Hand-over note after the customer visit

The customer assembles small flat housings and needs a two-level pallet transfer line. Loaded pallets go out on top and empties come back below, though a rejected load may come back on its pallet. Today two people carry the pallets. We expect to sell twelve lines a year.

**Pallets.** Eight, 320 x 480 mm, up to 32 kg gross. Each carries six workpieces, 69.5 x 49.5 x 6.3 mm. The neighbours locate pallets by 12 H7 bores.

**Neighbours.**
- Upper level is 900 mm above the floor, to the pallet's underside.
- The customer's process machine has a track 1,500 mm long in our upper level. It is open between its rails and beneath. It does not push pallets out, so we must fetch them.
- The next cell takes pallets from us and returns empties on a parallel line 830 mm to the side.

**Targets.**
- One pallet every 20 s, two shifts.
- Two pallets at the hand station, five queued below.
- No pallet may drop or run away after an emergency stop or loss of air.
- Within 5.4 m long, 1.9 m deep and 1.5 m high, process track included. At most 600 kg.
- Dry hall, 15 to 35 °C, concrete floor.
- 400 V three-phase, 1.8 kW connected; air at 6 bar. The control cabinet stands apart and is quoted separately.
- Emergency stops to ISO 13850. The customer fences the cell.

**Cost.** Works cost of EUR 60,000 a line, without cabinet.

**Our means.** An ordinary special-machine shop: welding, turning, milling, sheet metal, sawing, printing and assembly. Outside suppliers offer castings, forgings, mouldings, extrusions, heat treatment, grinding, coatings and all usual automation parts.

**Design reasoning**

**What has to move**

The heaviest job is lifting 32 kg between the levels. I put the return belts at 235 mm, which leaves room beneath for a cylinder, so the lift travels 665 mm. At 400 mm/s and 2 m/s² that takes about 1.9 s. Empties return 830 mm to one side, so the far end also needs a sideways move at the low level.

For the lifts I first consider a rodless air cylinder. A bore of 40 gives 0.6 x π x 40²/4 = 754 N, enough for pallet and carriage, and it is cheap. But a 5.5 kg empty and a 32 kg pallet would arrive at different speeds on one throttle setting, and dumping the air would let the load sink. I choose a 400 W servo with a brake on a 16 x 10 ball screw. Its 1.27 N m gives 1.27 x 2π/0.010 = 798 N, or about 700 N after losses. I estimate the carriage at 11 kg, so 43 kg needs 422 N to hold and 508 N to accelerate. The 2 N m brake holds 1,257 N at the screw.

The pallet hangs about 286 mm in front of the guide rails. That is 314 N x 0.286 m = 90 N m. Two size 20 rails, with runner blocks 140 mm apart, turn it into about 320 N a block, rated above 10 kN. The column plate is ground steel, so it grows with its rails, and dowels set the master rail and screw parallel.

For the sideways move, a lift-and-transfer conveyor would need a motor, belts and a lifting unit of its own. A shuttle needs one axis, and a cylinder to push the pallet off. The right lift sinks 15 mm below the low level and leaves its pallet on two forks, which stand outside the lift's rollers. The shuttle needs only about 80 N to accelerate 40 kg, so the lift's servo is oversized there. I use it anyway. Three axes then share servo, screw, bearings, blocks and adapter, which serves the cost aim and leaves one set of spares.

**Belts that can slip under a queue**

Driven rollers would fill the space between the rails, where I need gates, sensors and a loader. Two narrow toothed belts leave it open. Five held pallets drag on both faces of the belts: 5 x 32 x 9.81 x 0.2 x 2 = 628 N. A 180 W worm gearmotor gives 18 N m on a 32-tooth AT5 pulley, or 18/0.0255 = 707 N, at 11.2 m/min. That margin is only 13 %, so the belts' fabric must stay clean.

The belts run on polyethylene strips. Each is screwed only at its middle and has 4 mm to grow at each end. The long strip's half, 1,389 mm, grows about 3.3 mm more than its rail over 15 K.

**Handing pallets across the gaps**

Motors on the carriages would mean moving power cables. I give the carriages free rollers and push from fixed frames. The overhead pushers are 25 mm rodless cylinders with 295 N. Their fingers work up to 218 mm below the guide, which makes 64 N m, so I specify a ball rail rated for 100 N m. A raised finger stands at 952 mm and the clamps' thumb screws reach 943 mm. Taller fixtures would therefore need a longer finger stroke.

At the low left end the belts release a pallet before it is fully on the lift. A loader under the track follows it with a tilting pawl and presses it home. Its 32 mm cylinder gives 483 N. The lift's shock absorber takes ½ x 32 x 0.2² + 483 x 0.007 = 4.0 J, and is rated for 6 J. A magnet then holds the pallet with about 20 N.

At the corner, a puller travels 500 mm and so just reaches in between the process track's rails. Its notch has 1 mm play a side and an 8 mm bevel, so it catches a pallet that stands 9 mm out. Below it, another cylinder pushes pallets off the shuttle on to the return belts. Each of these long cylinders drives a head on a profile rail through a floating joint, so hardly any side load reaches the piston rod.

**A frame for twelve lines a year**

Welded 40 x 40 x 3 steel tube weighs about 3.5 kg/m, and it needs jigs, straightening and paint. The slotted 40 x 40 aluminium profile has about 776 mm² of section, or 2.1 kg/m, and its slots take brackets anywhere. I saw, drill and tap it. Flanged M8 screws enter through access holes and pull on the slot's lips: about 12.5 kN on 80 mm² is 155 N/mm² at 20 N m. Where a strut opposite bars the screw, bought die-cast gussets hold the joint.

Casting dies, patterns or moulds for my own pieces would not pay at this volume. Only the ducts, their lids and the glide strips need extrusion dies. Most flat pieces are laser-cut 6061, so their outlines cost little. Bearing blocks and pulley cheeks are milled, with each bearing seat bored from one side. Spacers, ties and jack blocks are sawn from bar. Pallet modules are milled acetal under an 8 mm aluminium plate, with hardened bushings pressed in for the neighbours' pins.

**Wiring, assembly and service**

Carriages and shuttle carry nothing electric. Only the three fingers have moving hoses and leads, coiled round fixed rods. Other lines follow the struts and three floor ducts with snap-on lids. Each tower has a terminal box, valve terminal and regulator with a dump valve. Eight distance sensors and five inductive sensors tell the controller where pallets stand.

The screw modules are built on the bench. The frames are screwed together on trestles with the shuttle inside, set on their feet, levelled, and only then anchored. Lift columns go in from above, then carriages, conveyors, pushers, ducts and pallets. The shuttle's screw is set back far enough for its servo to be drawn out with the frame closed.

**Check against the brief**

- Load, 32 kg: met by calculation for the lifts' and the shuttle's drives and the lifts' guides. The return belts under five full pallets are to be tested, because 13 % is a thin margin on an assumed friction of 0.2. Arms, forks and frame are to be proof-loaded. The screws whirl at about 2,600 rpm (13 mm root, 975 mm between bearings); 400 mm/s needs 2,400, over the usual 80 %, so they must run at 340 mm/s or be thicker.
- One pallet in 20 s, over two shifts: to be tested. The slowest chain without hand work is right lift down, shuttle across, push, pusher back and shuttle back: 1.9 + 2.3 + 2.5 + 2.5 + 2.3 = 11.5 s, or about 12.4 s with the screws held to 340 mm/s, before valve and sensor delays. At the station, loading adds to the left lift's moves, as a light curtain must hold that lift meanwhile, and may well take longer.
- Two pallets at the station and five below: met. The belts measure 1,170 and 2,845 mm between pulleys; the pallets take 960 and, with the buffer gate's gap, 2,643 mm.
- Pallets: met for eight of 320 x 480 mm with six 70 x 50 mm pockets each. 12 H7 isn't shown: the 0.04 mm press fit closes the bore by about 0.02 mm, so bushings must be honed after pressing.
- Neighbours: met for sizes. Upper level is 900 mm, the gap for the process track is about 1,575 mm at its tightest, beside a strut of the right tower, and the side offset is 830 mm. Fetching stays open: the hook only catches a pallet that overhangs the track's end by 11 mm or more. The customer must say where pallets stop, or the stroke must grow.
- Size: met, about 4,830 x 1,680 x 1,350 mm over ducts, cylinders and boxes.
- Mass: about 500 kg by estimate, to be weighed.
- Emergency stop and loss of air: to be tested. Brakes hold the lifts, springs raise the gates, and plain-bearing rollers drag on waiting pallets. How far a pallet coasts when stopped in mid-push must be measured.
- ISO 13850: to be tested. Two stops work through two channels. They cut the motors and dump the air.
- Supply: met for air, as cylinders are sized at 6 bar, but not yet for connected power, even with limits set in the servo drives. Without them, two gearmotors, three servos and 240 W at 24 V make 1,800 W of rated output, and their losses come on top. Lifts and shuttle need only 2 x 508 x 0.4 + 80 x 0.4 = 438 W of their 1,200 W, or about 500 W at the motors' shafts. A full lift's share is 508 x 0.4/0.88 = 231 W, and speeding up its screw and rotor takes about 30 W more. I therefore limit each lift's motor to 280 W and the shuttle's to 100 W. I assume efficiencies of 0.75 for the servos with their drives, 0.6 for the gearmotors' motors and 0.85 for the 24 V supply. The line then draws 660/0.75 + 360/0.6 + 240/0.85 = 1,762 W with everything running at once, only 2 % below 1,800 W. Makers' efficiencies must confirm that, or the lifts must never rise together.
- 15 to 35 °C: met for the glide strips if they are fitted at 20 °C. The bought parts' ranges are still to be checked.
- Cost: not costed; the parts list must be priced against EUR 60,000 before release. The shared screw module, sawn profile, bought gussets and absence of tooling for my own machined pieces serve it.

The towers and belts are open, so the line depends on the customer's fence, wired into the stop circuit. That fence cannot keep the left lift from the hands of whoever loads the station beside it, so safe loading is missed. Before release, a light curtain in front of the station must hold the left lift, its pusher, the loader and the belts while a hand is inside; its distance, from measured stopping times, and the loading time it leaves in each 20 s, are to be worked out. The model still lacks this light curtain.

design.py (build123d, millimetres) builds the pieces and their assembly, and ends with product, the parts list, where each made piece names the folder of its shop programs. Its other words: bodies: what moves as one, the first standing still; joins: how the copies of a body hold; joints: a tree, each at 0 in the pose drawn; stops: copies that meet at the end of a range; couples: gears, screws, belts and cables; cables: drawn only; order: each copy with the way it comes from, and how far; show: about six seconds of the product at work; stands: false if it is held, hung or bolted down; mounted: what a wall, door or bench holds; yearly: how many are made in a year; spec: the ratings, loads, sizes and flows of such a product; drives: what moves each axis; tools: tool points with their payload. Part 1 of 5:

FILE: design.py
"""Two-level pallet line: two servo lifts, a hand station, a return track, a side shuttle and four pushers."""

import math
from collections import defaultdict
from contextlib import contextmanager
from typing import NamedTuple

from build123d import *


X, Y, Z = Vector(1, 0, 0), Vector(0, 1, 0), Vector(0, 0, 1)
SIDES = (-1, 1)
ON_BASE = (Align.CENTER, Align.CENTER, Align.MIN)
HANGING = (Align.CENTER, Align.CENTER, Align.MAX)

# ---------------------------------------------------------------- sizes

# Screws: pitch, clearance hole, counterbore, countersink (ISO 10642)
PITCH = {4: 0.7, 5: 0.8, 6: 1, 8: 1.25, 10: 1.5, 12: 1.75}
TAP_DRILL = {4: 3.3, 5: 4.2, 6: 5, 8: 6.8, 10: 8.5, 12: 10.2}
FINE_DRILL = {1.25: 8.8, 1: 9}  # for the fine threads of M10, by their pitch
CLEARANCE = {4: 4.5, 5: 5.5, 6: 6.6, 8: 9}
COUNTERBORE = {4: 8, 5: 10, 6: 11}
COUNTERSINK = {4: 8.96, 5: 11.2, 6: 13.44, 8: 17.92}
EDGE_BREAK = 0.4  # milled on the rims of the exposed large plates and of the profiles' open ends; other edges of long pieces are deburred by hand

# Strut, 40 x 40 with 10 mm slots for M8 hammer nuts
STRUT, STRUT_RADIUS = 40, 3
HALF = STRUT / 2
SLOT, SLOT_LIP, SLOT_WIDE, SLOT_STRAIGHT, SLOT_DEPTH, SLOT_FLOOR = 10, 4.5, 20, 7, 12, 10
CORNER_VOID, CORNER_VOID_AT = 5, 15  # hollows of the section
FRAME_HEAD = (17.8, 1.5)  # the frame screws' flange bears on 80 mm2 of the slot's lips: 155 N/mm2 at 20 N m
ACCESS_HOLE, ACCESS_DEPTH = 19, 32.5  # passes that flange to the far slot; the strut keeps three quarters of its stiffness there
CORE_THREAD, FOOT_SIZE, FOOT_THREAD = 20, 10, 36  # threads in the strut's core
GUSSET, GUSSET_WIDE, GUSSET_TOE, GUSSET_FLANGE, GUSSET_RIB, GUSSET_SCREW = 76, 38, 8, 6, 3, 50
FOOT_HIGH = 30
BASE, BASE_THICK, ANCHOR_PITCH, ANCHOR_LONG = 105, 8, 80, 80
# The line is bolted to a concrete slab, and heights are told from the slab's face. The anchors' tips lie at z = 0.
SLAB = ANCHOR_LONG - BASE_THICK
ANGLE_HIGH, ANGLE_FOOT, ANGLE_WIDE, ANGLE_WALL, ANGLE_SCREWS = 70, 32, 30, 5, (21, 58)

# Pallet, 320 x 480; its plate lies 20 above the belt
PALLET_LONG, PALLET_WIDE, MODULE_WIDE, MODULE_HIGH, PALLET_RADIUS = 480, 320, 36, 20, 18
EXTENSION, MODULE_GAP, BUSH_FROM_END = 320, 0.2, 57.5
PLATE_THICK, PLATE_INSET = 8, 4
BUSH_HEAD, BUSH_SEAT, BUSH_PRESS, BUSH_BORE, BUSH_Z = 20, 16, 0.04, 12, (9, 13)
RECESS_LONG, RECESS_DEEP = 36, 8  # under the end module, for the gates
PIN, PIN_LONG = 6, 20  # spring pins between the plate and its modules
END_SCREW_Y, END_SCREW_HEAD = (76, 120), 8  # two screws hold the end module to the plate, where the gates catch it
TARGET, TARGET_PRESS, TARGET_THICK = 12, 0.1, 5  # knurled steel target under the pallet
STRIKE_Y, STRIKE_LONG = 60, 20  # a steel screw head in each end of the pallet meets the lifts' magnets
BAR_LONG, BAR_WIDE, BAR_THICK, BAR_HOLE, BAR_HOLES, BAR_PITCH, BAR_SCREW = 420, 48, 8, 20, 8, 46, 197
NEST_LONG, NEST_WIDE, NEST_THICK, NEST_Y, NEST_SCREW = 400, 100, 6, 78, 185
POCKET, POCKET_PITCH, POCKET_Y, LEDGE = (70, 50), 115, 72, 8  # the work lies on a ledge of the plate and stands 0.3 proud of the nest
CLAMP, CLAMP_Y, CLAMP_REACH = (70, 22, 5), 107, 16  # a clamp laps 6 over the work, and frees it when turned half round

# Conveying heights and the twin-belt track
UPPER, LOWER = 900, 235
TRACK_Y, GUIDE_Y = 150, 161
BELT_WIDE, BELT_PITCH, BELT_TOOTH, BELT_THICK = 16, 5, 1.2, 2.7  # AT5 toothed belt
PULLEY, PULLEY_TEETH, PULLEY_GROOVE = 49.7, 32, (3.7, 2.7, 1.1)  # AT5 pulley; its grooves' mouth, floor and depth
IDLER = PULLEY - 2 * BELT_TOOTH  # the belt runs round it on its teeth
TRACK_DROP = IDLER / 2 + BELT_THICK  # from the belt's top to the rail's and the pulleys' centre
GLIDE_THICK, GLIDE_GUIDE, GLIDE_GROWTH = 5, 12, 4  # strip under the belt, with room to grow at each end
PULLEY_GAP, TAKE_UP = 30, 3  # from a pulley's centre to the rail's end; an idler is jacked that much further out
JACK, JACK_AT, JACK_SCREW = (20, 10, 40), 94, (12, 25)  # behind each idler cheek; its set screw's height and length
DRUM_WIDE, FLANGE, FLANGE_THICK, COLLAR, SHOULDER, SET_SCREW_AT = 18, 51.5, 2, 36, 28, 15  # pulley between its cheeks
PULLEY_BEARING = (25, 37, 7)  # 6805
JOURNAL, CHEEK_SEAT = PULLEY_BEARING[0] + 0.01, PULLEY_BEARING[2] + 0.3  # k5; the seats' extra depth takes up the rail's tolerance
GUARD, GUARD_WALL = 32, 1  # tube round the cross shaft
HEX, HEX_PLAY, PILOT_PLAY = 16, 0.1, 0.05  # cross shaft across flats, and plays
CHEEK_THICK, CHEEK_HIGH, CHEEK_NOSE, CHEEK_TAIL, CHEEK_SCREWS, CHEEK_HOLE = 10, 50, 27, 78, (48, 68), GUARD + 0.3
CHEEK_KEY, CHEEK_RIB, CHEEK_TONGUE = 3, 22, (38, SLOT - 0.1)  # a rib meets the rail's end and a tongue lies in its slot
GEARBOX_WIDE, GEARBOX_SCREWS, GEARBOX_PILOT, WORM_CENTRES, SPACER = 60, 54, 55, 30, 70
GEARMOTOR_GLAND = (128, WORM_CENTRES + 68, GEARBOX_WIDE / 2 - 50)
STATION_PULLEYS, RETURN_PULLEYS = (660, 1830), (660, 3505)
STATION_SPACER, RETURN_SPACER = 30, 80
STATION_TIES, RETURN_TIES, TIE = (1060, 1400), (1635, 2095, 2555, 3015), (20, 30)
STATION_LEGS, STATION_LEG_Y, STATION_LEG_TOP, STATION_BRACE = (950, 1510), 200, 915, 285
RETURN_LEGS, RETURN_LEG_Y, RETURN_LEG_TOP, RETURN_BRACE, LEG_FLAT = (1275, 2120, 2695, 3275), 160, 169, 80, 8
TRACK_CLAMP_THICK, TRACK_CLAMP_TOP, TRACK_CLAMP_SCREWS = 10, 70, 60
GATE_Y, GATE_STROKE, GATE_PAWL, GATE_SCREWS, GATE_REACH = 98, 9, (12, 16), (-41, -17), 60  # gates under the pallets
BUFFER_GATE = 1430  # holds the queue on the return track clear of the loader
GATE_ANGLE, GATE_ANGLE_AT, GATE_ANGLE_SCREWS = (50, 30, 8, 75), 100, (110, 165)  # carries the hood's gate
DUCT, DUCT_WALL, DUCT_RIB, DUCT_SCREW, GROMMET_HOLE = 120, 3, 17, 20, 25

# Left tower: post centres and the heights of its rails
LEFT_X, LEFT_Y, LEFT_TOP = (0, 760), (-250, 330), 1330
LEFT_BASE, LEFT_LOW, LEFT_MID, LEFT_BACK, LEFT_GATEWAY, LEFT_BEAM = 120, 350, 875, 900, 1000, 1190
LEFT_SIDE_RAILS, LEFT_SIDE_POST, LEFT_SHORT_POST, LEFT_BEARER = (440, 480, 900, 940), -168, 505, -70
# Corner frame
CORNER_X, CORNER_FRONT, CORNER_STUBS = (3585, 4075), -290, (3825, 375)
SILL, KNEE, WAIST, SWITCH_RAIL, DECK = 50, 150, 450, 690, 848
BED_BEARERS, SIDE_PLATE = (-150, 250, 820), (180, 300, 830, 10)  # plate: bottom, top, far end, thickness
# Right tower and hood
RIGHT_X, RIGHT_Y, RIGHT_TOP = (3460, CORNER_X[1]), (600, 1160), 1300
HOOD_POST, HOOD_END, RIGHT_BEAM, RIGHT_SIDE_RAIL, RIGHT_BACK_SILL, RIGHT_BACK_POSTS = 4295, 4505, 1170, 680, 110, (3960, 4225)
BEAM_Y = 40  # the overhead beam's offset from the pallet's centre line

# Lifts and shuttle
LEFT_LIFT, RIGHT_LIFT = (380, 0), (3785, 830)  # centres of their pallets
LIFT_STROKE, SHUTTLE_STROKE, OVERRUN = 680, RIGHT_LIFT[1], 2
UPRIGHT_X, COLUMN_WIDE, COLUMN_THICK, BED_THICK = 100, 350, 14.5, 11.5  # ground from 15 and 12 plate
LIFT_NUT, SHUTTLE_NUT = -105, -45  # the nut's place on the screw, from the thrust block's face
SHUTTLE_TABLE = -20  # the table's centre likewise: the screw lies far enough back for its servo to be drawn out
LIFT_NUT_HIGH = 45  # above the rollers' top
COLUMN_SPAN, BED_SPAN, COLUMN_SCREWS = (-990, 55), (-1005, 220), (-860, -430, 0)
SCREW_D, SCREW_LEAD, SCREW_SPAN, SCREW_HIGH = 16, 10, 950, 27  # screw inside the module
SCREW_BEARING = (12, 28, 8)  # a 7001 pair takes the thrust and a 6001 floats at the tail
NUT_BODY, NUT_FLANGE, NUT_CIRCLE, NUT_HOUSING, NUT_SCREWS = 28, 48, 38, (80, 40), 34  # ball nut to DIN 69051
CHANNEL, CHANNEL_SCREWS, COVER_WIDE, COVER_SCREWS = (90, 50, 3), (-850, -475, -100), 52, 20
BLOCK_HIGH, THRUST_LONG, TAIL_LONG, BLOCK_SCREWS, THRUST_SHOULDER, TAIL_SHOULDER = 48, 30, 20, 36, 12, 4  # bearing blocks at the ends of the screw
ADAPTER, ADAPTER_LONG, ADAPTER_SPIGOT, ADAPTER_SCREWS, ADAPTER_BORE = 60, 58, 2.5, 23, 33
ADAPTER_GAP = 0.5  # the spigot nips the outer rings before the adapter's face can meet the block
SERVO_PILOT, SERVO_CIRCLE, SERVO_SHAFT, SERVO_LONG, SERVO_PLUGS = 50, 70, 14, 125, (42, 108)  # 60 mm flange
COUPLING, COUPLING_AT = (30, 32), 42  # inside the adapter
RAIL_X, RAIL, RAIL_PITCH, RAIL_SPARE = 140, (20, 17.5), 60, 10  # size 20 profile rail; it runs on for the buffers' stroke
DOWEL, RAIL_DOWEL_OUT, BLOCK_DOWEL_OUT, BLOCK_DOWELS = (6, 12), 4, 6, 20  # dowels set the master rail and the screw parallel
DOWEL_SLOT = (8, 7)  # length and depth: a block's second dowel lies in a slot, which takes up the scatter of their distance
RUNNER, RUNNER_SCREWS, RUNNER_PITCH = (44, 76, 30), (32, 36), 140  # size 20 runner blocks behind the tables
RISER_THICK, RISER_LONG, TABLE_THICK = 22, 200, 12  # risers behind the tables
TABLE_HIGH = RUNNER[2] + RISER_THICK
STOP_BLOCK, BUFFER, BUFFER_HIGH = (44, 30, 50), (20, 20), 40  # at each end of each rail a buffer meets the riser
CARRIAGE_WIDE, CARRIAGE_Z, CARRIAGE_CORNER = 520, (-68, 160), 70
ARM_X, ARM_THICK, ARM_TOP, ARM_SCREWS = 85, 15, 130, (-45, 25, 95)  # arms under the pallet
PALLET_STOP, PALLET_STOP_Z, PALLET_STOP_SCREWS = (25, 30), 7, (-250, -190)  # its blade and its height
PALLET_STOP_Y = (45, 188)  # its tip, and where its root begins beyond the shuttle's forks
DAMPER, DAMPER_Y = (10, 46, 7), 78  # shock absorber: thread, length, stroke; it takes 32 kg from 300 mm/s with about 260 N
MAGNET, MAGNET_SUNK, GLUE_GAP = (12, 5), 0.2, 0.1  # holds the pallet against the stop with about 20 N
FORK_X, FORK_THICK, FORK_SCREWS, FORK_ROLLER = 222, 20, 70, 218  # forks with rollers under the shuttle's pallet
DECK_STEP, DECK_FOOT, DECK_SCREWS = 1, (-240, -156), (-220, -190)  # fixed rollers under the shuttle's pallet
COLUMN_Y = LEFT_Y[1] - HALF - COLUMN_THICK
CARRIAGE_Y = COLUMN_Y - TABLE_HIGH - TABLE_THICK
BED_TOP = SILL + HALF + BED_THICK
FORK_BASE = BED_TOP + TABLE_HIGH + TABLE_THICK - LOWER

# Roller rails: length, rollers, height, screws
ROLLER, ROLLER_WIDE, ROLLER_PITCH, ROLLER_RAIL_THICK, ROLLER_RAIL_DROP, LEAD_IN = 28, 14, 55, 18, 32, 30
ROLLER_RAIL_Y = GUIDE_Y + ROLLER_RAIL_THICK / 2
ROLLER_RAILS = {
    "Lift roller rail": (390, 7, 40, (-ARM_X, ARM_X)),
    "Deck roller rail": (390, 7, 30, (-RAIL_X, RAIL_X)),
    "Corner roller rail": (560, 10, 40, (-110, 110)),
    "Hood roller rail": (480, 8, 40, (RIGHT_X[1] - HOOD_POST, 0, HOOD_POST - RIGHT_X[1], *GATE_ANGLE_SCREWS)),
}
CORNER_ROLLERS = 3795

# Pushers
PUSH_STROKE, RODLESS, RODLESS_SCREWS, SLIDER = 485, 40, 140, (160, 12)  # the slider's ball rail takes the finger's 65 N m
RODLESS_LONG = PUSH_STROKE + 200
CYLINDER, CYLINDER_STROKE, CYLINDER_SCREWS, CYLINDER_BOSS, ROD_OUT = 46, 500, 32.5, (30, 13), 47  # ISO 15552, bore 32
ROD_PITCH, ROD_GRIP = 1.25, 14  # its rod ends in M10 x 1.25
FLOATING, FLOATING_STUD = (28, 30), 12  # a floating joint lies between each rod and its guide
ROD_REACH = ROD_OUT - ROD_GRIP + FLOATING[1]  # from a cylinder's face to what it drives
PULLER_AT, PUSHER_AT = (4009, 0, 783), (4103, 130, 252)  # centres of their front faces
BRACKET, BRACKET_WIDE, BRACKET_SEAT, BRACKET_SCREWS, BRACKET_TIE = (100, 120, 12), 110, 0.5, 40, 33  # foot, leg, wall
PULLER_BED, PULLER_RAIL, PULLER_RUNNER = 675, (3345, 3945), 3903  # the puller's guide, under the corner pallet
PUSHER_RAIL, PUSHER_RUNNER, PAD_BLOCK_THICK = (3530, 4130), 4080, 18  # the lower pusher's guide, over the pallet's centre line
PAD_THICK, PAD_HIGH, PAD_SPAN, PAD_STEM, PAD_SCREWS = 12, 28, (-60, 150), 60, 12  # its face spans the pallet's centre of mass
MOUNT, MOUNT_SCREWS = (80, 56), (64, 32)
HANGER_THICK, FINGER_ANGLE = 10, (120, 120, 10, 100)  # flange, leg, wall, width
GUIDED, GUIDED_STROKE, YOKE_THICK = (48, 112, 87), 50, 12  # bore 32 with two 20 mm rods, for the whole push as side load
GUIDED_SCREWS, GUIDE_RODS = [(y, z) for y in (-22.5, 22.5) for z in (21, 66)], (20, 39)
FINGER, FINGER_LOW, FINGER_SCREWS, FINGER_BEVEL = (GUIDED[0], 50, 24), 2, 15, 6
HOOK, HOOK_NOTCH, HOOK_FLOOR, HOOK_BEVEL = ((-47, 31), 50, 27), MODULE_WIDE + 2, 10, 8  # it catches a pallet 9 mm out of place
ROD_BLOCK_THICK, ROD_BLOCK_FOOT, ROD_BLOCK_WIDE = 15, 10, 60
CARRIER, CARRIER_ROD, CARRIER_OUT, COIL = 660, 10, 45, 15  # the rod that carries a finger's coiled hoses, and the coil's radius
CARRIER_STARTS, HOSE_ARM_THICK = {"left pusher": 50, "right pusher": 3795, "upper puller": PULLER_RAIL[0] + 10}, 6
TOUCH, WAITING = 0.1, 3  # from a pallet to what stops it, and to a pusher at rest

# Loader: under the return track, it pushes the waiting pallet home into the left lift
LOADER_Y, LOADER_Z, LOADER_STROKE, LOADER_RAIL = -15, 145, 575, (680, 1340)
LOADER_BED_Y, LOADER_BED_TOP, LOADER_BED_THICK, LOADER_BED_SCREWS = (-125, 40), 100, 12, (-100, 22)
LOADER_BEARER, LOADER_PLATE, LOADER_PLATE_SCREWS = (15, 60), (15, 60, 175), (-105, -50, 20)  # the end plate's thickness, bottom and top
LOADER_BLOCK, LOADER_BLOCK_TOP, LOADER_SLOT, LOADER_PIVOT = 50, 224, (13, 190), 212  # the slot's width and floor
LOADER_PIN, PAWL_THICK, PAWL_NOSE, PAWL_TAIL, PAWL_BITE, PAWL_TILT = (8, 45), 12, 100, 90, 12, 9  # a pallet tilts the pawl as it passes
PAWL_GAP = 8  # behind the waiting pallet, for the nose swings forward as it rises

# Where the pallets stand
STATION_PALLETS, RETURN_PALLET, CORNER_PALLET = (1024.5, 1505), 947, 3720
HOOD_GAP = 2
HOOD_PALLET = RIGHT_LIFT[0] + PALLET_LONG + HOOD_GAP

# Sensors and services
EYE = (30, 16, 44)
EYE_WIDE, EYE_FOOT, EYE_BRACKETS = 30, 34, {"Sensor bracket": (62, 2.5), "Sensor stalk": (175, 5)}  # leg and thickness
LEFT_EYE, LOW_EYE, CORNER_EYE, TOP_EYE, FORK_EYE, HOOD_EYE = 640, 360, 790, 735, 960, 680
CORNER_STALK, CORNER_STOP, RELEASE_AT = -210, 3865, 1340
SERVICE_PLATE, SERVICE_CORNER, SERVICE_SCREWS, REGULATOR_AT = (180, 200, 6), 70, 60, (-10, 110)  # the grey plate low in each tower, cut back to clear the carriage
BOX, BOX_Z, VALVES, VALVES_Z = (170, 160, 80), 380, (170, 70, 70), 700  # behind the lift columns
EARTH_Z = 230  # earth lugs on the posts
FLOOR_LANE, LINK_ENTRIES = 80, (840, 1620, 3525)  # the cables' height over the floor, and where the link passes the ducts' walls


# ---------------------------------------------------------------- holes


class Bore(NamedTuple):
    """A drilled hole: its mouth, its way into the piece, and what follows the drill."""

    at: Vector
    along: Vector
    d: float
    depth: float
    through: bool = True
    thread: int = 0
    thread_depth: float = 0
    sink: float = 0
    step: tuple = ()
    reamed: bool = False
    pitch: float = 0  # of a fine thread


def plain(d, at, along, depth, **more):
    return Bore(Vector(at), along, d, depth, **more)


def clear(size, at, along, depth):
    return plain(CLEARANCE[size], at, along, depth)


def countersunk(size, at, along, depth, below=0):
    return plain(CLEARANCE[size], at, along, depth, sink=COUNTERSINK[size] + 2 * below)


def counterbored(size, at, along, depth, head):
    return plain(CLEARANCE[size], at, along, depth, step=(COUNTERBORE[size], head))


def tapped(size, at, along, depth, pitch=0):
    core = FINE_DRILL[pitch] if pitch else TAP_DRILL[size]
    return plain(core, at, along, depth + math.ceil(2.5 * PITCH[size]), through=False, thread=size, thread_depth=depth, pitch=pitch)


def tapped_through(size, at, along, depth, pitch=0):
    return tapped(size, at, along, depth, pitch)._replace(depth=depth, through=True)


def point_length(d):
    """Of a 118 degree drill."""
    return d / 2 / math.tan(math.radians(59))


def drill(bores):
    """Cuts the holes from the part that is being built; like holes are one pattern."""
    patterns = defaultdict(list)
    for bore in bores:
        patterns[bore[2:]].append(Plane(bore.at, z_dir=-bore.along).location)
    for (d, depth, through, thread, thread_depth, sink, step, *_), mouths in patterns.items():
        with Locations(*mouths):
            if thread:
                Cylinder(thread / 2, thread_depth, align=HANGING, mode=Mode.SUBTRACT)
            if depth > thread_depth:
                Cylinder(d / 2, depth, align=HANGING, mode=Mode.SUBTRACT)
            if step:
                Cylinder(step[0] / 2, step[1], align=HANGING, mode=Mode.SUBTRACT)
            if sink:
                Cone(d / 2, sink / 2, (sink - d) / 2, align=HANGING, mode=Mode.SUBTRACT)
            if not through:
                with Locations((0, 0, -depth)):
                    Cone(0, d / 2, point_length(d), align=HANGING, mode=Mode.SUBTRACT)


def grid(a, b):
    """The four corners of a rectangle about the origin."""
    return [(i * a / 2, j * b / 2) for i in SIDES for j in SIDES]


def row(count, pitch, middle=0):
    return [middle + (k - (count - 1) / 2) * pitch for k in range(count)]


def block(x, y, z, mode=Mode.ADD):
    """A box between limits, in the part that is being built."""
    with Locations((sum(x) / 2, sum(y) / 2, sum(z) / 2)):
        Box(abs(x[1] - x[0]), abs(y[1] - y[0]), abs(z[1] - z[0]), mode=mode)


def rod(d, start, along, length, mode=Mode.ADD):
    """A cylinder from a point, in the part that is being built."""
    with Locations(Plane(start, z_dir=along).location):
        Cylinder(d / 2, length, align=ON_BASE, mode=mode)


def both(size):
    return -size / 2, size / 2


def turned(profile):
    """The solid of revolution about Z of (radius, z) corners."""
    with BuildPart() as piece:
        with BuildSketch(Plane.XZ):
            add(outline(profile))
        revolve(axis=Axis.Z)
    return piece.part


def outline(corners):
    """A face from (x, y) or (x, y, radius) corners."""
    with BuildSketch() as face:
        with BuildLine():
            Polyline(*[corner[:2] for corner in corners], close=True)
        make_face()
        for x, y, radius in (corner for corner in corners if len(corner) == 3):
            fillet(face.vertices().sort_by_distance((x, y, 0))[0], radius)
    return face.sketch


def rectangle(x, y, radius=0):
    corners = [(x[0], y[0]), (x[1], y[0]), (x[1], y[1]), (x[0], y[1])]
    return [(*corner, radius) if radius else corner for corner in corners]


def symmetric(side):
    """An outline from its corners on the side of +X."""
    return [*side, *[(-x, *rest) for x, *rest in side[::-1]]]


def plate(corners, thickness, bores=(), windows=()):
    """A flat piece on z = 0: its outline, windows and holes."""
    with BuildPart() as piece:
        extrude(outline(corners), thickness, dir=Z)
        for window in windows:
            extrude(outline(window), thickness, dir=Z, mode=Mode.SUBTRACT)
        drill(bores)
    return piece.part


def bar(wide, high, length, bores):
    """A length of flat bar along Z, about that axis."""
    return plate(rectangle(both(wide), both(high)), length, bores)


# ---------------------------------------------------------------- frame pieces


def strut_section():
    with BuildSketch() as section:
        RectangleRounded(STRUT, STRUT, STRUT_RADIUS)
        side = [(SLOT / 2, HALF), (SLOT / 2, HALF - SLOT_LIP), (SLOT_WIDE / 2, HALF - SLOT_LIP), (SLOT_WIDE / 2, HALF - SLOT_STRAIGHT), (SLOT_FLOOR / 2, HALF - SLOT_DEPTH)]
        with PolarLocations(0, 4):
            Polygon(*[(-x, y) for x, y in side], *side[::-1], align=None, mode=Mode.SUBTRACT)
        with GridLocations(2 * CORNER_VOID_AT, 2 * CORNER_VOID_AT, 2, 2):
            Rectangle(CORNER_VOID, CORNER_VOID, mode=Mode.SUBTRACT)
        Circle(TAP_DRILL[8] / 2, mode=Mode.SUBTRACT)
    return section.sketch


def strut(name):
    """A strut along Z, with the tapped ends and access holes that the frame gives it."""
    length, bores = STRUTS[name]
    with BuildPart() as piece:
        extrude(strut_section(), length)
        drill(bores)
    return piece.part


def make_left_tower_back_post():
    return strut("Left tower back post")


def make_left_tower_back_rail():
    return strut("Left tower back rail")


def make_left_tower_inner_post():
    return strut("Left tower inner post")


def make_left_tower_upright():
    return strut("Left tower upright")


def make_left_tower_stay():
    return strut("Left tower stay")


def make_left_tower_front_post():
    return strut("Left tower front post")


def make_left_tower_propped_rail():
    return strut("Left tower propped rail")


def make_left_tower_side_post():
    return strut("Left tower side post")


def make_left_tower_outer_sill():
    return strut("Left tower outer sill")


def make_left_tower_side_rail():
    return strut("Left tower side rail")


def make_left_tower_base_rail():
    return strut("Left tower base rail")


def make_left_tower_stub():
    return strut("Left tower stub")


def make_left_tower_bearer():
    return strut("Left tower bearer")


def make_left_tower_front_rail():
    return strut("Left tower front rail")


def make_left_tower_inner_sill():
    return strut("Left tower inner sill")


def make_left_tower_short_post():
    return strut("Left tower short post")


def make_left_tower_low_rail():
    return strut("Left tower low rail")


def make_left_tower_hanging_post():
    return strut("Left tower hanging post")


def make_left_tower_beam_rail():
    return strut("Left tower beam rail")


def make_right_tower_anchored_upright():
    return strut("Right tower anchored upright")


def make_right_tower_back_sill():
    return strut("Right tower back sill")


def make_hood_sill():
    return strut("Hood sill")


def make_hood_knee_rail():
    return strut("Hood knee rail")


def make_hood_back_post():
    return strut("Hood back post")


def make_right_tower_back_post():
    return strut("Right tower back post")


def make_hood_prop():
    return strut("Hood prop")


def make_hood_back_rail():
    return strut("Hood back rail")


def make_right_tower_upright():
    return strut("Right tower upright")


def make_right_tower_stay():
    return strut("Right tower stay")


def make_hood_back_hanger():
    return strut("Hood back hanger")


def make_hood_back_top_rail():
    return strut("Hood back top rail")


def make_right_tower_side_sill():
    return strut("Right tower side sill")


def make_right_tower_front_post():
    return strut("Right tower front post")


def make_right_tower_front_sill():
    return strut("Right tower front sill")


def make_right_tower_main_post():
    return strut("Right tower main post")


def make_hood_brace():
    return strut("Hood brace")


def make_corner_knee_rail():
    return strut("Corner knee rail")


def make_corner_right_sill():
    return strut("Corner right sill")


def make_corner_left_sill():
    return strut("Corner left sill")


def make_corner_stub():
    return strut("Corner stub")


def make_corner_rail():
    return strut("Corner rail")


def make_right_tower_rail():
    return strut("Right tower rail")


def make_bearer_stub():
    return strut("Bearer stub")


def make_right_tower_knee_rail():
    return strut("Right tower knee rail")


def make_corner_right_post():
    return strut("Corner right post")


def make_corner_right_waist_rail():
    return strut("Corner right waist rail")


def make_corner_left_post():
    return strut("Corner left post")


def make_corner_front_rail():
    return strut("Corner front rail")


def make_right_tower_waist_rail():
    return strut("Right tower waist rail")


def make_corner_left_waist_rail():
    return strut("Corner left waist rail")


def make_corner_left_upright():
    return strut("Corner left upright")


def make_corner_near_upright():
    return strut("Corner near upright")


def make_corner_far_upright():
    return strut("Corner far upright")


def make_puller_bearer():
    return strut("Puller bearer")


def make_puller_stay():
    return strut("Puller stay")


def make_puller_beam():
    return strut("Puller beam")


def make_corner_link():
    return strut("Corner link")


def make_corner_deck_rail():
    return strut("Corner deck rail")


def make_corner_outrigger():
    return strut("Corner outrigger")


def make_hood_front_post():
    return strut("Hood front post")


def make_hood_front_rail():
    return strut("Hood front rail")


def make_hood_front_hanger():
    return strut("Hood front hanger")


def make_right_tower_side_rail():
    return strut("Right tower side rail")


def make_hood_front_top_rail():
    return strut("Hood front top rail")


def make_right_tower_beam_rail():
    return strut("Right tower beam rail")


def make_hood_beam():
    return strut("Hood beam")


def make_first_return_leg():
    return strut("First return leg")


def make_leg_brace():
    return strut("Leg brace")


def make_return_leg():
    return strut("Return leg")


def make_tied_return_leg():
    return strut("Tied return leg")


def make_corner_tie():
    return strut("Corner tie")


def make_return_rail():
    return strut("Return rail")


def make_station_near_left_leg():
    return strut("Station near left leg")


def make_station_near_right_leg():
    return strut("Station near right leg")


def make_station_brace():
    return strut("Station brace")


def make_station_far_left_leg():
    return strut("Station far left leg")


def make_station_far_right_leg():
    return strut("Station far right leg")


def make_station_rail():
    return strut("Station rail")


ANCHORS = grid(ANCHOR_PITCH, ANCHOR_PITCH)
BASE_OUTLINE = rectangle(both(BASE), both(BASE), 12)
BASE_BORES = [
    *[clear(8, (x, y, BASE_THICK), -Z, BASE_THICK) for x, y in ANCHORS],
    countersunk(8, (0, 0, 0), Z, BASE_THICK),
    *[tapped_through(8, side * (HALF + ANGLE_SCREWS[0]) + Z * BASE_THICK, -Z, BASE_THICK) for side in (X, Y)],
]


def make_base_plate():
    return plate(BASE_OUTLINE, BASE_THICK, BASE_BORES)


def angle(foot, leg, wall, length, bores):
    """A length of angle along Z: the foot lies along X, the leg along Y."""
    return plate([(0, 0), (foot, 0), (foot, wall), (wall, wall), (wall, leg), (0, leg)], length, bores)


FOOT_ANGLE_BORES = [clear(8, (ANGLE_SCREWS[0], 0, ANGLE_WIDE / 2), Y, ANGLE_WALL), clear(8, (0, ANGLE_SCREWS[1], ANGLE_WIDE / 2), X, ANGLE_WALL)]


def make_foot_angle():
    return angle(ANGLE_FOOT, ANGLE_HIGH, ANGLE_WALL, ANGLE_WIDE, FOOT_ANGLE_BORES)


LEG_FLAT_LONG = 2 * RETURN_LEG_Y + STRUT
LEG_FLAT_BORES = [countersunk(8, (0, LEG_FLAT / 2, z), -Y, LEG_FLAT) for z in (HALF, LEG_FLAT_LONG - HALF)]


def make_leg_flat():
    return bar(STRUT, LEG_FLAT, LEG_FLAT_LONG, LEG_FLAT_BORES)


# The clamp lies on the leg's side; a packer fills the gap to the track rail.
TRACK_CLAMP_SIDE = [(HALF, -TRACK_CLAMP_SCREWS - 15, 4), (TRACK_CLAMP_TOP / 2, -HALF), (TRACK_CLAMP_TOP / 2, HALF, 4)]
TRACK_CLAMP_OUTLINE = symmetric(TRACK_CLAMP_SIDE)
TRACK_CLAMP_BORES = [clear(8, (0, y, TRACK_CLAMP_THICK), -Z, TRACK_CLAMP_THICK) for y in (0, -TRACK_CLAMP_SCREWS)]


def make_track_clamp():
    return plate(TRACK_CLAMP_OUTLINE, TRACK_CLAMP_THICK, TRACK_CLAMP_BORES)


PACKER_THICK = STATION_LEG_Y - TRACK_Y - STRUT
PACKER_BORES = [clear(8, (0, PACKER_THICK / 2, HALF), -Y, PACKER_THICK)]


def make_track_packer():
    return bar(STRUT, PACKER_THICK, STRUT, PACKER_BORES)


# Floor ducts: length, screws, cable holes. The back wall lies on x = 0 and the lid closes the far side.
FRONT_DUCT_END, LONG_DUCT_END, SIDE_DUCT_LANES = 900, CORNER_X[0] - HALF, (-45, -80, -115)
MOTOR_ENTRY, SENSOR_ENTRY = LEFT_X[1] + STRUT, LEFT_SHORT_POST - 115
DUCTS = {
    "Front duct": (FRONT_DUCT_END + HALF + DUCT, (235, 735), [FRONT_DUCT_END - x for x in (LINK_ENTRIES[0], MOTOR_ENTRY, SENSOR_ENTRY, *SIDE_DUCT_LANES)]),
    "Side duct": (LEFT_Y[1] - LEFT_Y[0] + STRUT + 12, (120, 500), []),
    "Long duct": (2000, [LONG_DUCT_END - x for x in RETURN_LEGS[1:]], [LONG_DUCT_END - x for x in LINK_ENTRIES[1:]]),
}
LONG_DUCT_SCREWS = RETURN_BRACE + 25
LONG_DUCT_LANE = LONG_DUCT_SCREWS + DUCT_SCREW - DUCT / 2
DUCT_STUDS = {"Front duct": 860, "Side duct": 440, "Long duct": 140}  # earth studs
DUCT_BARB, LID_LEG, PRY_GAP = 0.5, 10, 1.5  # a screwdriver in the seam peels the lid off, over the barbs' 45 degree backs
# The duct's walls are extruded 0.3 inward, so that they press on the barbs; they are drawn as the lid holds them.
DUCT_RIBS = row(6, DUCT_RIB)


def duct_bores(name):
    _, screws, cables = DUCTS[name]
    return [
        *[clear(8, (0, DUCT / 2 - DUCT_SCREW, z), X, DUCT_WALL) for z in screws],
        *[plain(GROMMET_HOLE, (0, 0, z), X, DUCT_WALL) for z in cables],
        clear(8, (0, 0, DUCT_STUDS[name]), X, DUCT_WALL),
    ]


def duct_section():
    inner, mouth = DUCT / 2 - DUCT_WALL, DUCT - DUCT_WALL
    with BuildSketch() as section:
        Rectangle(mouth, DUCT, align=(Align.MIN, Align.CENTER))
        with Locations((DUCT_WALL, 0)):
            Rectangle(mouth, 2 * inner, align=(Align.MIN, Align.CENTER), mode=Mode.SUBTRACT)
        with Locations(*[(DUCT / 2 + x, s * DUCT / 2) for x in DUCT_RIBS for s in SIDES]):
            Rectangle(3, 1.6, mode=Mode.SUBTRACT)
        back, floor = mouth - LID_LEG / 2, inner + DUCT_BARB + 0.1
        groove = [(back, inner), (back - DUCT_BARB - 0.1, floor), (mouth - LID_LEG, floor), (mouth - LID_LEG, inner)]
        for s in SIDES:  # takes the lid's barb
            Polygon(*[(x, s * y) for x, y in groove[::s]], align=None, mode=Mode.SUBTRACT)
    return section.sketch


def lid_section():
    inner, mouth = DUCT / 2 - DUCT_WALL, DUCT - DUCT_WALL
    back, tip = mouth - LID_LEG / 2, mouth - LID_LEG
    seam = [(DUCT, DUCT / 2), (mouth + PRY_GAP, DUCT / 2), (mouth + PRY_GAP, DUCT / 2 - PRY_GAP), (mouth, DUCT / 2 - PRY_GAP)]
    side = [*seam, (mouth, inner - 0.1), (back + 0.1, inner - 0.1), (back - DUCT_BARB, inner + DUCT_BARB), (back - 2, inner + DUCT_BARB), (tip, inner - 0.5), (tip, inner - 2.5), (mouth, inner - 2.5)]
    with BuildSketch() as section:
        Polygon(*side, *[(x, -y) for x, y in side[::-1]], align=None)
        with Locations(*[(DUCT, y) for y in DUCT_RIBS]):
            Rectangle(1.6, 3, mode=Mode.SUBTRACT)
    return section.sketch


def length_of(section, length, bores=()):
    """A sawn length of an extruded section, along Z."""
    with BuildPart() as piece:
        extrude(section, length, dir=Z)
        drill(bores)
    return piece.part


def make_front_duct():
    return length_of(duct_section(), DUCTS["Front duct"][0], duct_bores("Front duct"))


def make_side_duct():
    return length_of(duct_section(), DUCTS["Side duct"][0], duct_bores("Side duct"))


def make_long_duct():
    return length_of(duct_section(), DUCTS["Long duct"][0], duct_bores("Long duct"))


def make_front_duct_lid():
    return length_of(lid_section(), DUCTS["Front duct"][0])


def make_side_duct_lid():
    return length_of(lid_section(), DUCTS["Side duct"][0])


def make_long_duct_lid():
    return length_of(lid_section(), DUCTS["Long duct"][0])


# The side plate carries the lower pusher; two tabs take its overhang to the knee and waist rails.
TAB_Y = [PUSHER_AT[1] + y for y in both(BRACKET_WIDE)]
SIDE_PLATE_OUTLINE = [
    (CORNER_FRONT - HALF, SIDE_PLATE[0], 5), (TAB_Y[0], SIDE_PLATE[0], 5), (TAB_Y[0], KNEE - HALF, 5), (TAB_Y[1], KNEE - HALF, 5), (TAB_Y[1], SIDE_PLATE[0], 5), (SIDE_PLATE[2], SIDE_PLATE[0], 5),
    (SIDE_PLATE[2], SIDE_PLATE[1], 5), (TAB_Y[1], SIDE_PLATE[1], 5), (TAB_Y[1], WAIST + HALF, 5), (TAB_Y[0], WAIST + HALF, 5), (TAB_Y[0], SIDE_PLATE[1], 5), (CORNER_FRONT - HALF, SIDE_PLATE[1], 5),
]
SIDE_PLATE_SCREWS = [(y, z) for y in (CORNER_FRONT, RIGHT_Y[0]) for z in (SIDE_PLATE[0] + 25, SIDE_PLATE[1] - 25)]
TAB_SCREWS = [*[(PUSHER_AT[1] + y, WAIST) for y in both(2 * BRACKET_SCREWS)], *[(PUSHER_AT[1] + y, KNEE) for y in (10, BRACKET_SCREWS)]]  # the lower two lie beside the shuttle
SIDE_PLATE_BORES = [
    *[clear(8, (y, z, SIDE_PLATE[3]), -Z, SIDE_PLATE[3]) for y, z in [*SIDE_PLATE_SCREWS, *TAB_SCREWS]],
    *[tapped_through(6, (PUSHER_AT[1] + u, PUSHER_AT[2] + v, SIDE_PLATE[3]), -Z, SIDE_PLATE[3]) for u, v in grid(*MOUNT_SCREWS)],
    plain(CYLINDER_BOSS[0], (*PUSHER_AT[1:], SIDE_PLATE[3]), -Z, SIDE_PLATE[3]),
]


def make_side_plate():
    return plate(SIDE_PLATE_OUTLINE, SIDE_PLATE[3], SIDE_PLATE_BORES)


SERVICE_OUTLINE = [(-SERVICE_PLATE[0] / 2, -HALF, 5), (SERVICE_PLATE[0] / 2, -HALF, 5), (SERVICE_PLATE[0] / 2, SERVICE_PLATE[1] - HALF, 5), (SERVICE_CORNER - SERVICE_PLATE[0] / 2, SERVICE_PLATE[1] - HALF, 5), (-SERVICE_PLATE[0] / 2, SERVICE_PLATE[1] - HALF - SERVICE_CORNER, 5)]
REGULATOR_SCREWS = [(REGULATOR_AT[0], REGULATOR_AT[1] + s * 25) for s in SIDES]
SERVICE_BORES = [
    *[clear(8, (s * SERVICE_SCREWS, 0, SERVICE_PLATE[2]), -Z, SERVICE_PLATE[2]) for s in SIDES],
    *[clear(6, (x, y, SERVICE_PLATE[2]), -Z, SERVICE_PLATE[2]) for x, y in REGULATOR_SCREWS],
]


def make_service_plate():
    return plate(SERVICE_OUTLINE, SERVICE_PLATE[2], SERVICE_BORES)


# ---------------------------------------------------------------- conveyor pieces

TIE_LONG = 2 * TRACK_Y - STRUT
TIE_BORES = [tapped(8, (0, 0, 0), Z, CORE_THREAD), tapped(8, (0, 0, TIE_LONG), -Z, CORE_THREAD)]


def make_cross_tie():
    return bar(*TIE, TIE_LONG, TIE_BORES)


# The glide strip lies on the rail (y = 0): its groove guides the belt's teeth, and its wall the pallet's side. Its ends are
# mitred as lead-ins. Its foot is captive in the slot and one screw holds its middle, so that it grows freely with heat.
GLIDE_SUNK, GLIDE_NECK, GLIDE_FOOT, GLIDE_FLOOR, GLIDE_MITRE = 0.3, SLOT / 2 - 0.2, 7.5, IDLER / 2 - HALF, 45
GLIDE_KEY = [(GLIDE_NECK, 0), (GLIDE_NECK, -SLOT_LIP - 0.3), (SLOT_WIDE / 2 - 1.5, -SLOT_LIP - 0.3), (SLOT_WIDE / 2 - 1.5, -GLIDE_FOOT)]
GLIDE_WALL = [(GUIDE_Y - TRACK_Y + x, GLIDE_THICK + y) for x, y in ((5, 0), (5, GLIDE_GUIDE), (0, GLIDE_GUIDE), (0, 0))]
GLIDE_GROOVE = symmetric([(BELT_WIDE / 2 + 0.5, GLIDE_THICK), (BELT_WIDE / 2 + 0.5, GLIDE_FLOOR)])
GLIDE_SECTION = [(-HALF, 0), *symmetric(GLIDE_KEY)[::-1], (HALF, 0), (HALF, GLIDE_THICK), *GLIDE_WALL, *GLIDE_GROOVE, (-HALF, GLIDE_THICK)]


def mitred(length, inside, outside, angle):
    """In plan, a length along Z about the origin whose ends fall back from its outside towards its inside."""
    short = length / 2 - (outside - inside) * math.tan(math.radians(angle))
    with BuildSketch(Plane.XZ) as plan:
        Polygon((inside, -short), (outside, -length / 2), (outside, length / 2), (inside, short), align=None)
    return plan.sketch


def glide_length(pulleys):
    return pulleys[1] - pulleys[0] - 2 * (PULLEY_GAP + GLIDE_GROWTH)


GLIDE_BORES = [countersunk(5, (0, GLIDE_FLOOR, 0), -Y, GLIDE_FLOOR + GLIDE_FOOT, GLIDE_SUNK)]


def glide_strip(pulleys):
    with BuildPart() as piece:
        extrude(outline(GLIDE_SECTION), glide_length(pulleys) / 2, both=True)
        extrude(mitred(glide_length(pulleys), -HALF, HALF, GLIDE_MITRE), STRUT, both=True, mode=Mode.INTERSECT)
        drill(GLIDE_BORES)
    return piece.part


def make_station_glide_strip():
    return glide_strip(STATION_PULLEYS)


def make_return_glide_strip():
    return glide_strip(RETURN_PULLEYS)


# A cheek's upper face lies against the rail and holds the bearing; the pulley's axis is Z.
CHEEK_END = [(CHEEK_TAIL, 8 - CHEEK_HIGH / 2, 3), (CHEEK_TAIL, CHEEK_HIGH / 2 - 8, 3)]
CHEEK_OUTLINE = [(-CHEEK_NOSE, -CHEEK_HIGH / 2, 8), (PULLEY_GAP, -CHEEK_HIGH / 2), *CHEEK_END, (PULLEY_GAP, CHEEK_HIGH / 2), (-CHEEK_NOSE, CHEEK_HIGH / 2, 8)]
MOTOR_CHEEK_OUTLINE = [(-SPACER / 2, -SPACER / 2, 8), (SPACER / 2, -SPACER / 2), *[(CHEEK_TAIL, y, 3) for y in both(CHEEK_HIGH)], (SPACER / 2, SPACER / 2), (-SPACER / 2, SPACER / 2, 8)]
CHEEK_BORES = [clear(6, (x, 0, CHEEK_THICK + CHEEK_KEY), -Z, CHEEK_THICK + CHEEK_KEY) for x in CHEEK_SCREWS]
MOTOR_CHEEK_BORES = [*CHEEK_BORES, *[tapped_through(6, (x, y, CHEEK_THICK), -Z, CHEEK_THICK) for x, y in grid(GEARBOX_SCREWS, GEARBOX_SCREWS)]]


def cheek(corners, bores):
    with BuildPart() as piece:
        extrude(outline(corners), CHEEK_THICK, dir=Z)
        block((CHEEK_RIB, PULLEY_GAP), both(STRUT), (CHEEK_THICK, CHEEK_THICK + CHEEK_KEY))
        block((CHEEK_TONGUE[0], CHEEK_TAIL), both(CHEEK_TONGUE[1]), (CHEEK_THICK, CHEEK_THICK + CHEEK_KEY))
        with Locations((0, 0, CHEEK_THICK)):
            CounterBoreHole(CHEEK_HOLE / 2, PULLEY_BEARING[1] / 2, CHEEK_SEAT)  # H7 seat for a 6805
            Cone(PULLEY_BEARING[1] / 2, PULLEY_BEARING[1] / 2 + 0.4, 0.4, align=HANGING, mode=Mode.SUBTRACT)
        drill(bores)
    return piece.part


def make_cheek():
    return cheek(CHEEK_OUTLINE, CHEEK_BORES)


def make_motor_cheek():
    return cheek(MOTOR_CHEEK_OUTLINE, MOTOR_CHEEK_BORES)


JACK_BORES = [clear(8, (0, JACK[1] / 2, JACK[2] / 2), -Y, JACK[1]), tapped_through(5, (JACK[0] / 2, 0, JACK[2] / 2 + JACK_SCREW[0]), -X, JACK[0])]


def make_jack_block():
    return bar(*JACK, JACK_BORES)


PULLEY_END, DRUM_END = HALF + PULLEY_BEARING[2], DRUM_WIDE / 2 + FLANGE_THICK
PULLEY_HUB = [(COLLAR / 2, DRUM_END), (COLLAR / 2, HALF - 1), (SHOULDER / 2, HALF - 1), (SHOULDER / 2, HALF), (JOURNAL / 2, HALF), (JOURNAL / 2, PULLEY_END - 0.5), (JOURNAL / 2 - 0.5, PULLEY_END), (0, PULLEY_END)]
IDLER_SIDE = [(IDLER / 2, DRUM_WIDE / 2), (FLANGE / 2, DRUM_WIDE / 2), (FLANGE / 2, DRUM_END), *PULLEY_HUB]
DRIVE_PULLEY_BORES = [tapped_through(5, (0, COLLAR / 2, SET_SCREW_AT), -Y, (COLLAR - HEX) / 2)]


def spool(side):
    return turned([*[(r, -z) for r, z in side[::-1]], *side])


def make_idler_pulley():
    return spool(IDLER_SIDE)


def toothed_section():
    mouth, floor, deep = PULLEY_GROOVE
    rim = math.sqrt(PULLEY**2 - mouth**2) / 2
    groove = [Vector(rim, -mouth / 2), Vector(PULLEY / 2 - deep, -floor / 2), Vector(PULLEY / 2 - deep, floor / 2), Vector(rim, mouth / 2)]
    return outline([tuple(corner.rotate(Axis.Z, 360 * k / PULLEY_TEETH))[:2] for k in range(PULLEY_TEETH) for corner in groove])


def make_drive_pulley():
    with BuildPart() as piece:
        add(spool(PULLEY_HUB))
        extrude(toothed_section(), DRUM_END, both=True)
        with BuildSketch():
            RegularPolygon((HEX + HEX_PLAY) / 2, 6, major_radius=False)
        extrude(amount=PULLEY_END, both=True, mode=Mode.SUBTRACT)
        drill(DRIVE_PULLEY_BORES)
    return piece.part


def shaft_length(spacer):
    return 2 * (TRACK_Y + HALF) + PULLEY_BEARING[2] + CHEEK_THICK + spacer + GEARBOX_WIDE + 3


def hex_shaft(spacer):
    with BuildPart() as piece:
        with BuildSketch():
            RegularPolygon(HEX / 2, 6, major_radius=False)
        extrude(amount=shaft_length(spacer))
    return piece.part


def make_station_shaft():
    return hex_shaft(STATION_SPACER)


def make_return_shaft():
    return hex_shaft(RETURN_SPACER)


GUARD_LONG = 2 * (TRACK_Y - PULLEY_END) - 1


def make_shaft_guard():
    """Its ends lie in the inner cheeks."""
    with BuildPart() as piece:
        Cylinder(GUARD / 2, GUARD_LONG, align=ON_BASE)
        Hole(GUARD / 2 - GUARD_WALL)
    return piece.part


SPACER_OUTLINE = rectangle(both(SPACER), both(SPACER), 8)
SPACER_BORE, SPACER_RECESS, SPACER_SPIGOT = 25, 3.5, (CHEEK_HOLE - PILOT_PLAY, 2)


def spacer_bores(length):
    return [plain(SPACER_BORE, (0, 0, length), -Z, length + SPACER_SPIGOT[1]), *[clear(6, (x, y, length), -Z, length) for x, y in grid(GEARBOX_SCREWS, GEARBOX_SCREWS)]]

def motor_spacer(length):
    with BuildPart() as piece:
        extrude(outline(SPACER_OUTLINE), length, dir=Z)
        rod(SPACER_SPIGOT[0], (0, 0, 0), -Z, SPACER_SPIGOT[1])  # centres it in the motor cheek
        rod(GEARBOX_PILOT + PILOT_PLAY, (0, 0, length), -Z, SPACER_RECESS, Mode.SUBTRACT)  # takes the gearbox's 55 pilot
        drill(spacer_bores(length))
    return piece.part


def make_station_motor_spacer():
    return motor_spacer(STATION_SPACER)


def make_return_motor_spacer():
    return motor_spacer(RETURN_SPACER)


# ---------------------------------------------------------------- screw module, shared by both lifts and the shuttle
# Y runs along the screw towards the motor, from the thrust block's face; Z stands on the mounting plate.


def rail_span(table, stroke):
    reach = (RUNNER_PITCH + RUNNER[1]) / 2 + OVERRUN + RAIL_SPARE
    return table - stroke - reach, table + reach


def rail_screws(start, end):
    return row(math.ceil((end - start) / RAIL_PITCH), RAIL_PITCH, (start + end) / 2)


def stop_places(table, stroke):
    reach = RISER_LONG / 2 + OVERRUN + BUFFER[1] + STOP_BLOCK[1] / 2
    return table - stroke - reach, table + reach


def rail_dowels(table, stroke):
    """The master rail is pushed against them; the other rail and the nut housing find their places from the table."""
    return [(RAIL_X + (RAIL[0] + DOWEL[0]) / 2, y) for y in row(3, stroke / 2 + RUNNER_PITCH / 2, table - stroke / 2)]


STOP_SCREWS = 13
STOP_SCREW_X = [s * RAIL_X + k * STOP_SCREWS for s in SIDES for k in SIDES]
BLOCK_PLACES = (THRUST_LONG / 2, -SCREW_SPAN - TAIL_LONG / 2)
BLOCK_PINS = [(s * BLOCK_DOWELS, y) for s in SIDES for y in BLOCK_PLACES]


def module_outline(span):
    """The plate, with a notch for the motor adapter."""
    half, notch = COLUMN_WIDE / 2, ADAPTER / 2 + 5
    return [(-half, span[0], 5), (half, span[0], 5), (half, span[1], 5), (notch, span[1], 5), (notch, THRUST_LONG), (-notch, THRUST_LONG), (-notch, span[1], 5), (-half, span[1], 5)]


def module_bores(table, stroke, thick):
    places = [(5, s * RAIL_X, y) for s in SIDES for y in rail_screws(*rail_span(table, stroke))]
    places += [(5, 0, y) for y in CHANNEL_SCREWS]
    places += [(6, s * BLOCK_SCREWS, y) for s in SIDES for y in BLOCK_PLACES]
    places += [(6, x, y) for x in STOP_SCREW_X for y in stop_places(table, stroke)]
    dowels = [plain(DOWEL[0], (x, y, thick), -Z, thick, reamed=True) for x, y in [*rail_dowels(table, stroke), *BLOCK_PINS]]
    return [*[tapped_through(size, (x, y, thick), -Z, thick) for size, x, y in places], *dowels]


COLUMN_BORES = [*module_bores(LIFT_NUT, LIFT_STROKE, COLUMN_THICK), *[clear(8, (s * UPRIGHT_X, y, COLUMN_THICK), -Z, COLUMN_THICK) for s in SIDES for y in COLUMN_SCREWS]]
BED_SCREWS = [SHUTTLE_TABLE - y for y in (*BED_BEARERS, RIGHT_Y[0])]
BED_BORES = [
    *module_bores(SHUTTLE_TABLE, SHUTTLE_STROKE, BED_THICK),
    *[clear(8, (s * UPRIGHT_X, y, BED_THICK), -Z, BED_THICK) for s in SIDES for y in BED_SCREWS],
    *[clear(8, (s * RAIL_X, SHUTTLE_TABLE - y, BED_THICK), -Z, BED_THICK) for s in SIDES for y in DECK_SCREWS],
]


def make_column_plate():
    return plate(module_outline(COLUMN_SPAN), COLUMN_THICK, COLUMN_BORES)


def make_shuttle_bed():
    return plate(module_outline(BED_SPAN), BED_THICK, BED_BORES)


CHANNEL_BORES = [clear(5, (0, 0, -y), Y, CHANNEL[2]) for y in CHANNEL_SCREWS]
CHANNEL_SHORT = 0.5  # at each end


def make_screw_channel():
    wide, high, wall = CHANNEL
    with BuildPart() as piece:
        block(both(wide), (0, high), (CHANNEL_SHORT, SCREW_SPAN - CHANNEL_SHORT))
        block(both(wide - 2 * wall), (wall, high), (0, SCREW_SPAN), Mode.SUBTRACT)
        drill(CHANNEL_BORES)
    return piece.part


# The cover is steel, so that it grows with the plate under it. Between the blocks its edges are folded down, against sag.
COVER_THICK, COVER_LIP, COVER_NOTCH = 2.5, 12, 3  # a notch relieves each end of a lip
COVER_ENDS, LIP_ENDS = (-SCREW_SPAN - TAIL_LONG, THRUST_LONG - 1), (COVER_NOTCH - SCREW_SPAN, -COVER_NOTCH)
COVER_FLAT = COVER_WIDE / 2 - 2 * COVER_THICK  # from its middle to a bend, whose inside radius is one thickness
COVER_PLACES = [(s * COVER_SCREWS, y) for s in SIDES for y in BLOCK_PLACES]
COVER_HEADS = 0.5  # they stand that proud, so that the countersinks leave a land
COVER_BORES = [countersunk(4, (x, y, COVER_THICK), -Z, COVER_THICK, -COVER_HEADS) for x, y in COVER_PLACES]


def cover_outline(edge):
    """In plan; between the notches it reaches out to that edge."""
    half, root = COVER_WIDE / 2, COVER_FLAT - COVER_NOTCH
    tail = [(half, COVER_ENDS[0], 3), (half, -SCREW_SPAN), (root, -SCREW_SPAN, 1), (root, LIP_ENDS[0], 1), (edge, LIP_ENDS[0])]
    nose = [(edge, LIP_ENDS[1]), (root, LIP_ENDS[1], 1), (root, 0, 1), (half, 0), (half, COVER_ENDS[1], 3)]
    return symmetric([*tail, *nose])


def make_screw_cover():
    outside, inside, low = COVER_WIDE / 2, COVER_WIDE / 2 - COVER_THICK, COVER_THICK - COVER_LIP
    with BuildPart() as piece:
        extrude(outline(cover_outline(COVER_FLAT)), COVER_THICK, dir=Z)
        with BuildSketch(Plane.XZ.offset(COVER_NOTCH)):
            add(outline(symmetric([(inside, 0, COVER_THICK), (inside, low), (outside, low), (outside, COVER_THICK, 2 * COVER_THICK)])))
        extrude(amount=LIP_ENDS[1] - LIP_ENDS[0])
        drill(COVER_BORES)
    return piece.part


# The bearing blocks, the adapter and the nut housing are built about the screw's axis, which is their Z.
BLOCK_OUTLINE = rectangle(both(CHANNEL[0]), (-SCREW_HIGH, BLOCK_HIGH - SCREW_HIGH), 2)
BLOCK_HEAD, THRUST_HOLE = 6.5, 23


def block_bores(length):
    top = BLOCK_HIGH - SCREW_HIGH
    return [
        *[counterbored(6, (s * BLOCK_SCREWS, top, length / 2), -Y, BLOCK_HIGH, BLOCK_HEAD) for s in SIDES],
        *[tapped(4, (s * COVER_SCREWS, top, length / 2), -Y, 9) for s in SIDES],
        plain(DOWEL[0], (-BLOCK_DOWELS, -SCREW_HIGH, length / 2), Y, BLOCK_DOWEL_OUT + 3, through=False, reamed=True),
    ]


def dowel_slot_at(length):
    return BLOCK_DOWELS, -SCREW_HIGH, length / 2


THRUST_BORES = [*block_bores(THRUST_LONG), *[tapped(5, (s * ADAPTER_SCREWS, 0, THRUST_LONG), -Z, 14) for s in SIDES]]


def bearing_block(length, shoulder, bores):
    with BuildPart() as piece:
        extrude(outline(BLOCK_OUTLINE), length, dir=Z)
        with Locations((0, 0, length)):
            CounterBoreHole(THRUST_HOLE / 2, SCREW_BEARING[1] / 2, length - shoulder)  # H7 seat for a 6001 or 7001
            Cone(SCREW_BEARING[1] / 2, SCREW_BEARING[1] / 2 + 0.4, 0.4, align=HANGING, mode=Mode.SUBTRACT)
        with BuildSketch(Plane(dowel_slot_at(length), x_dir=X, z_dir=Y)):  # 6 H8 wide; it points at the reamed hole
            SlotOverall(DOWEL_SLOT[0], DOWEL[0])
        extrude(amount=DOWEL_SLOT[1], mode=Mode.SUBTRACT)
        drill(bores)
    return piece.part


def make_thrust_block():
    return bearing_block(THRUST_LONG, THRUST_SHOULDER, THRUST_BORES)


def make_tail_block():
    return bearing_block(TAIL_LONG, TAIL_SHOULDER, block_bores(TAIL_LONG))


SERVO_SCREWS = grid(*[round(SERVO_CIRCLE / math.sqrt(2), 1)] * 2)
ADAPTER_OUTLINE = rectangle(both(ADAPTER), both(ADAPTER), 3)
ADAPTER_NECK, ADAPTER_RECESS, ADAPTER_HEAD, ADAPTER_SPIGOT_D = 8, 3.5, 10, SCREW_BEARING[1] - PILOT_PLAY
ADAPTER_BORES = [
    *[counterbored(5, (s * ADAPTER_SCREWS, 0, ADAPTER_LONG), -Z, ADAPTER_LONG, ADAPTER_HEAD) for s in SIDES],
    *[tapped(5, (x, y, ADAPTER_LONG), -Z, 11) for x, y in SERVO_SCREWS],
    *[plain(8, (10, ADAPTER / 2, COUPLING_AT - THRUST_LONG + z), -Y, ADAPTER / 2) for z in (6, COUPLING[1] - 6)],  # a key reaches the coupling's screws
]


def make_motor_adapter():
    with BuildPart() as piece:
        extrude(outline(ADAPTER_OUTLINE), ADAPTER_LONG, dir=Z)
        rod(ADAPTER_SPIGOT_D, (0, 0, 0), -Z, ADAPTER_SPIGOT)  # clamps the bearings' outer rings
        rod(SERVO_PILOT + PILOT_PLAY, (0, 0, ADAPTER_LONG), -Z, ADAPTER_RECESS, Mode.SUBTRACT)  # the servo's 50 pilot
        rod(ADAPTER_BORE, (0, 0, ADAPTER_NECK), Z, ADAPTER_LONG, Mode.SUBTRACT)
        rod(THRUST_HOLE, (0, 0, -ADAPTER_SPIGOT), Z, ADAPTER_LONG, Mode.SUBTRACT)
        drill(ADAPTER_BORES)
    return piece.part


NUT_HOLES = grid(*[round(NUT_CIRCLE / math.sqrt(2), 1)] * 2)
HORN_TOP, HORN_IN = TABLE_HIGH - SCREW_HIGH, COVER_WIDE / 2 + 2
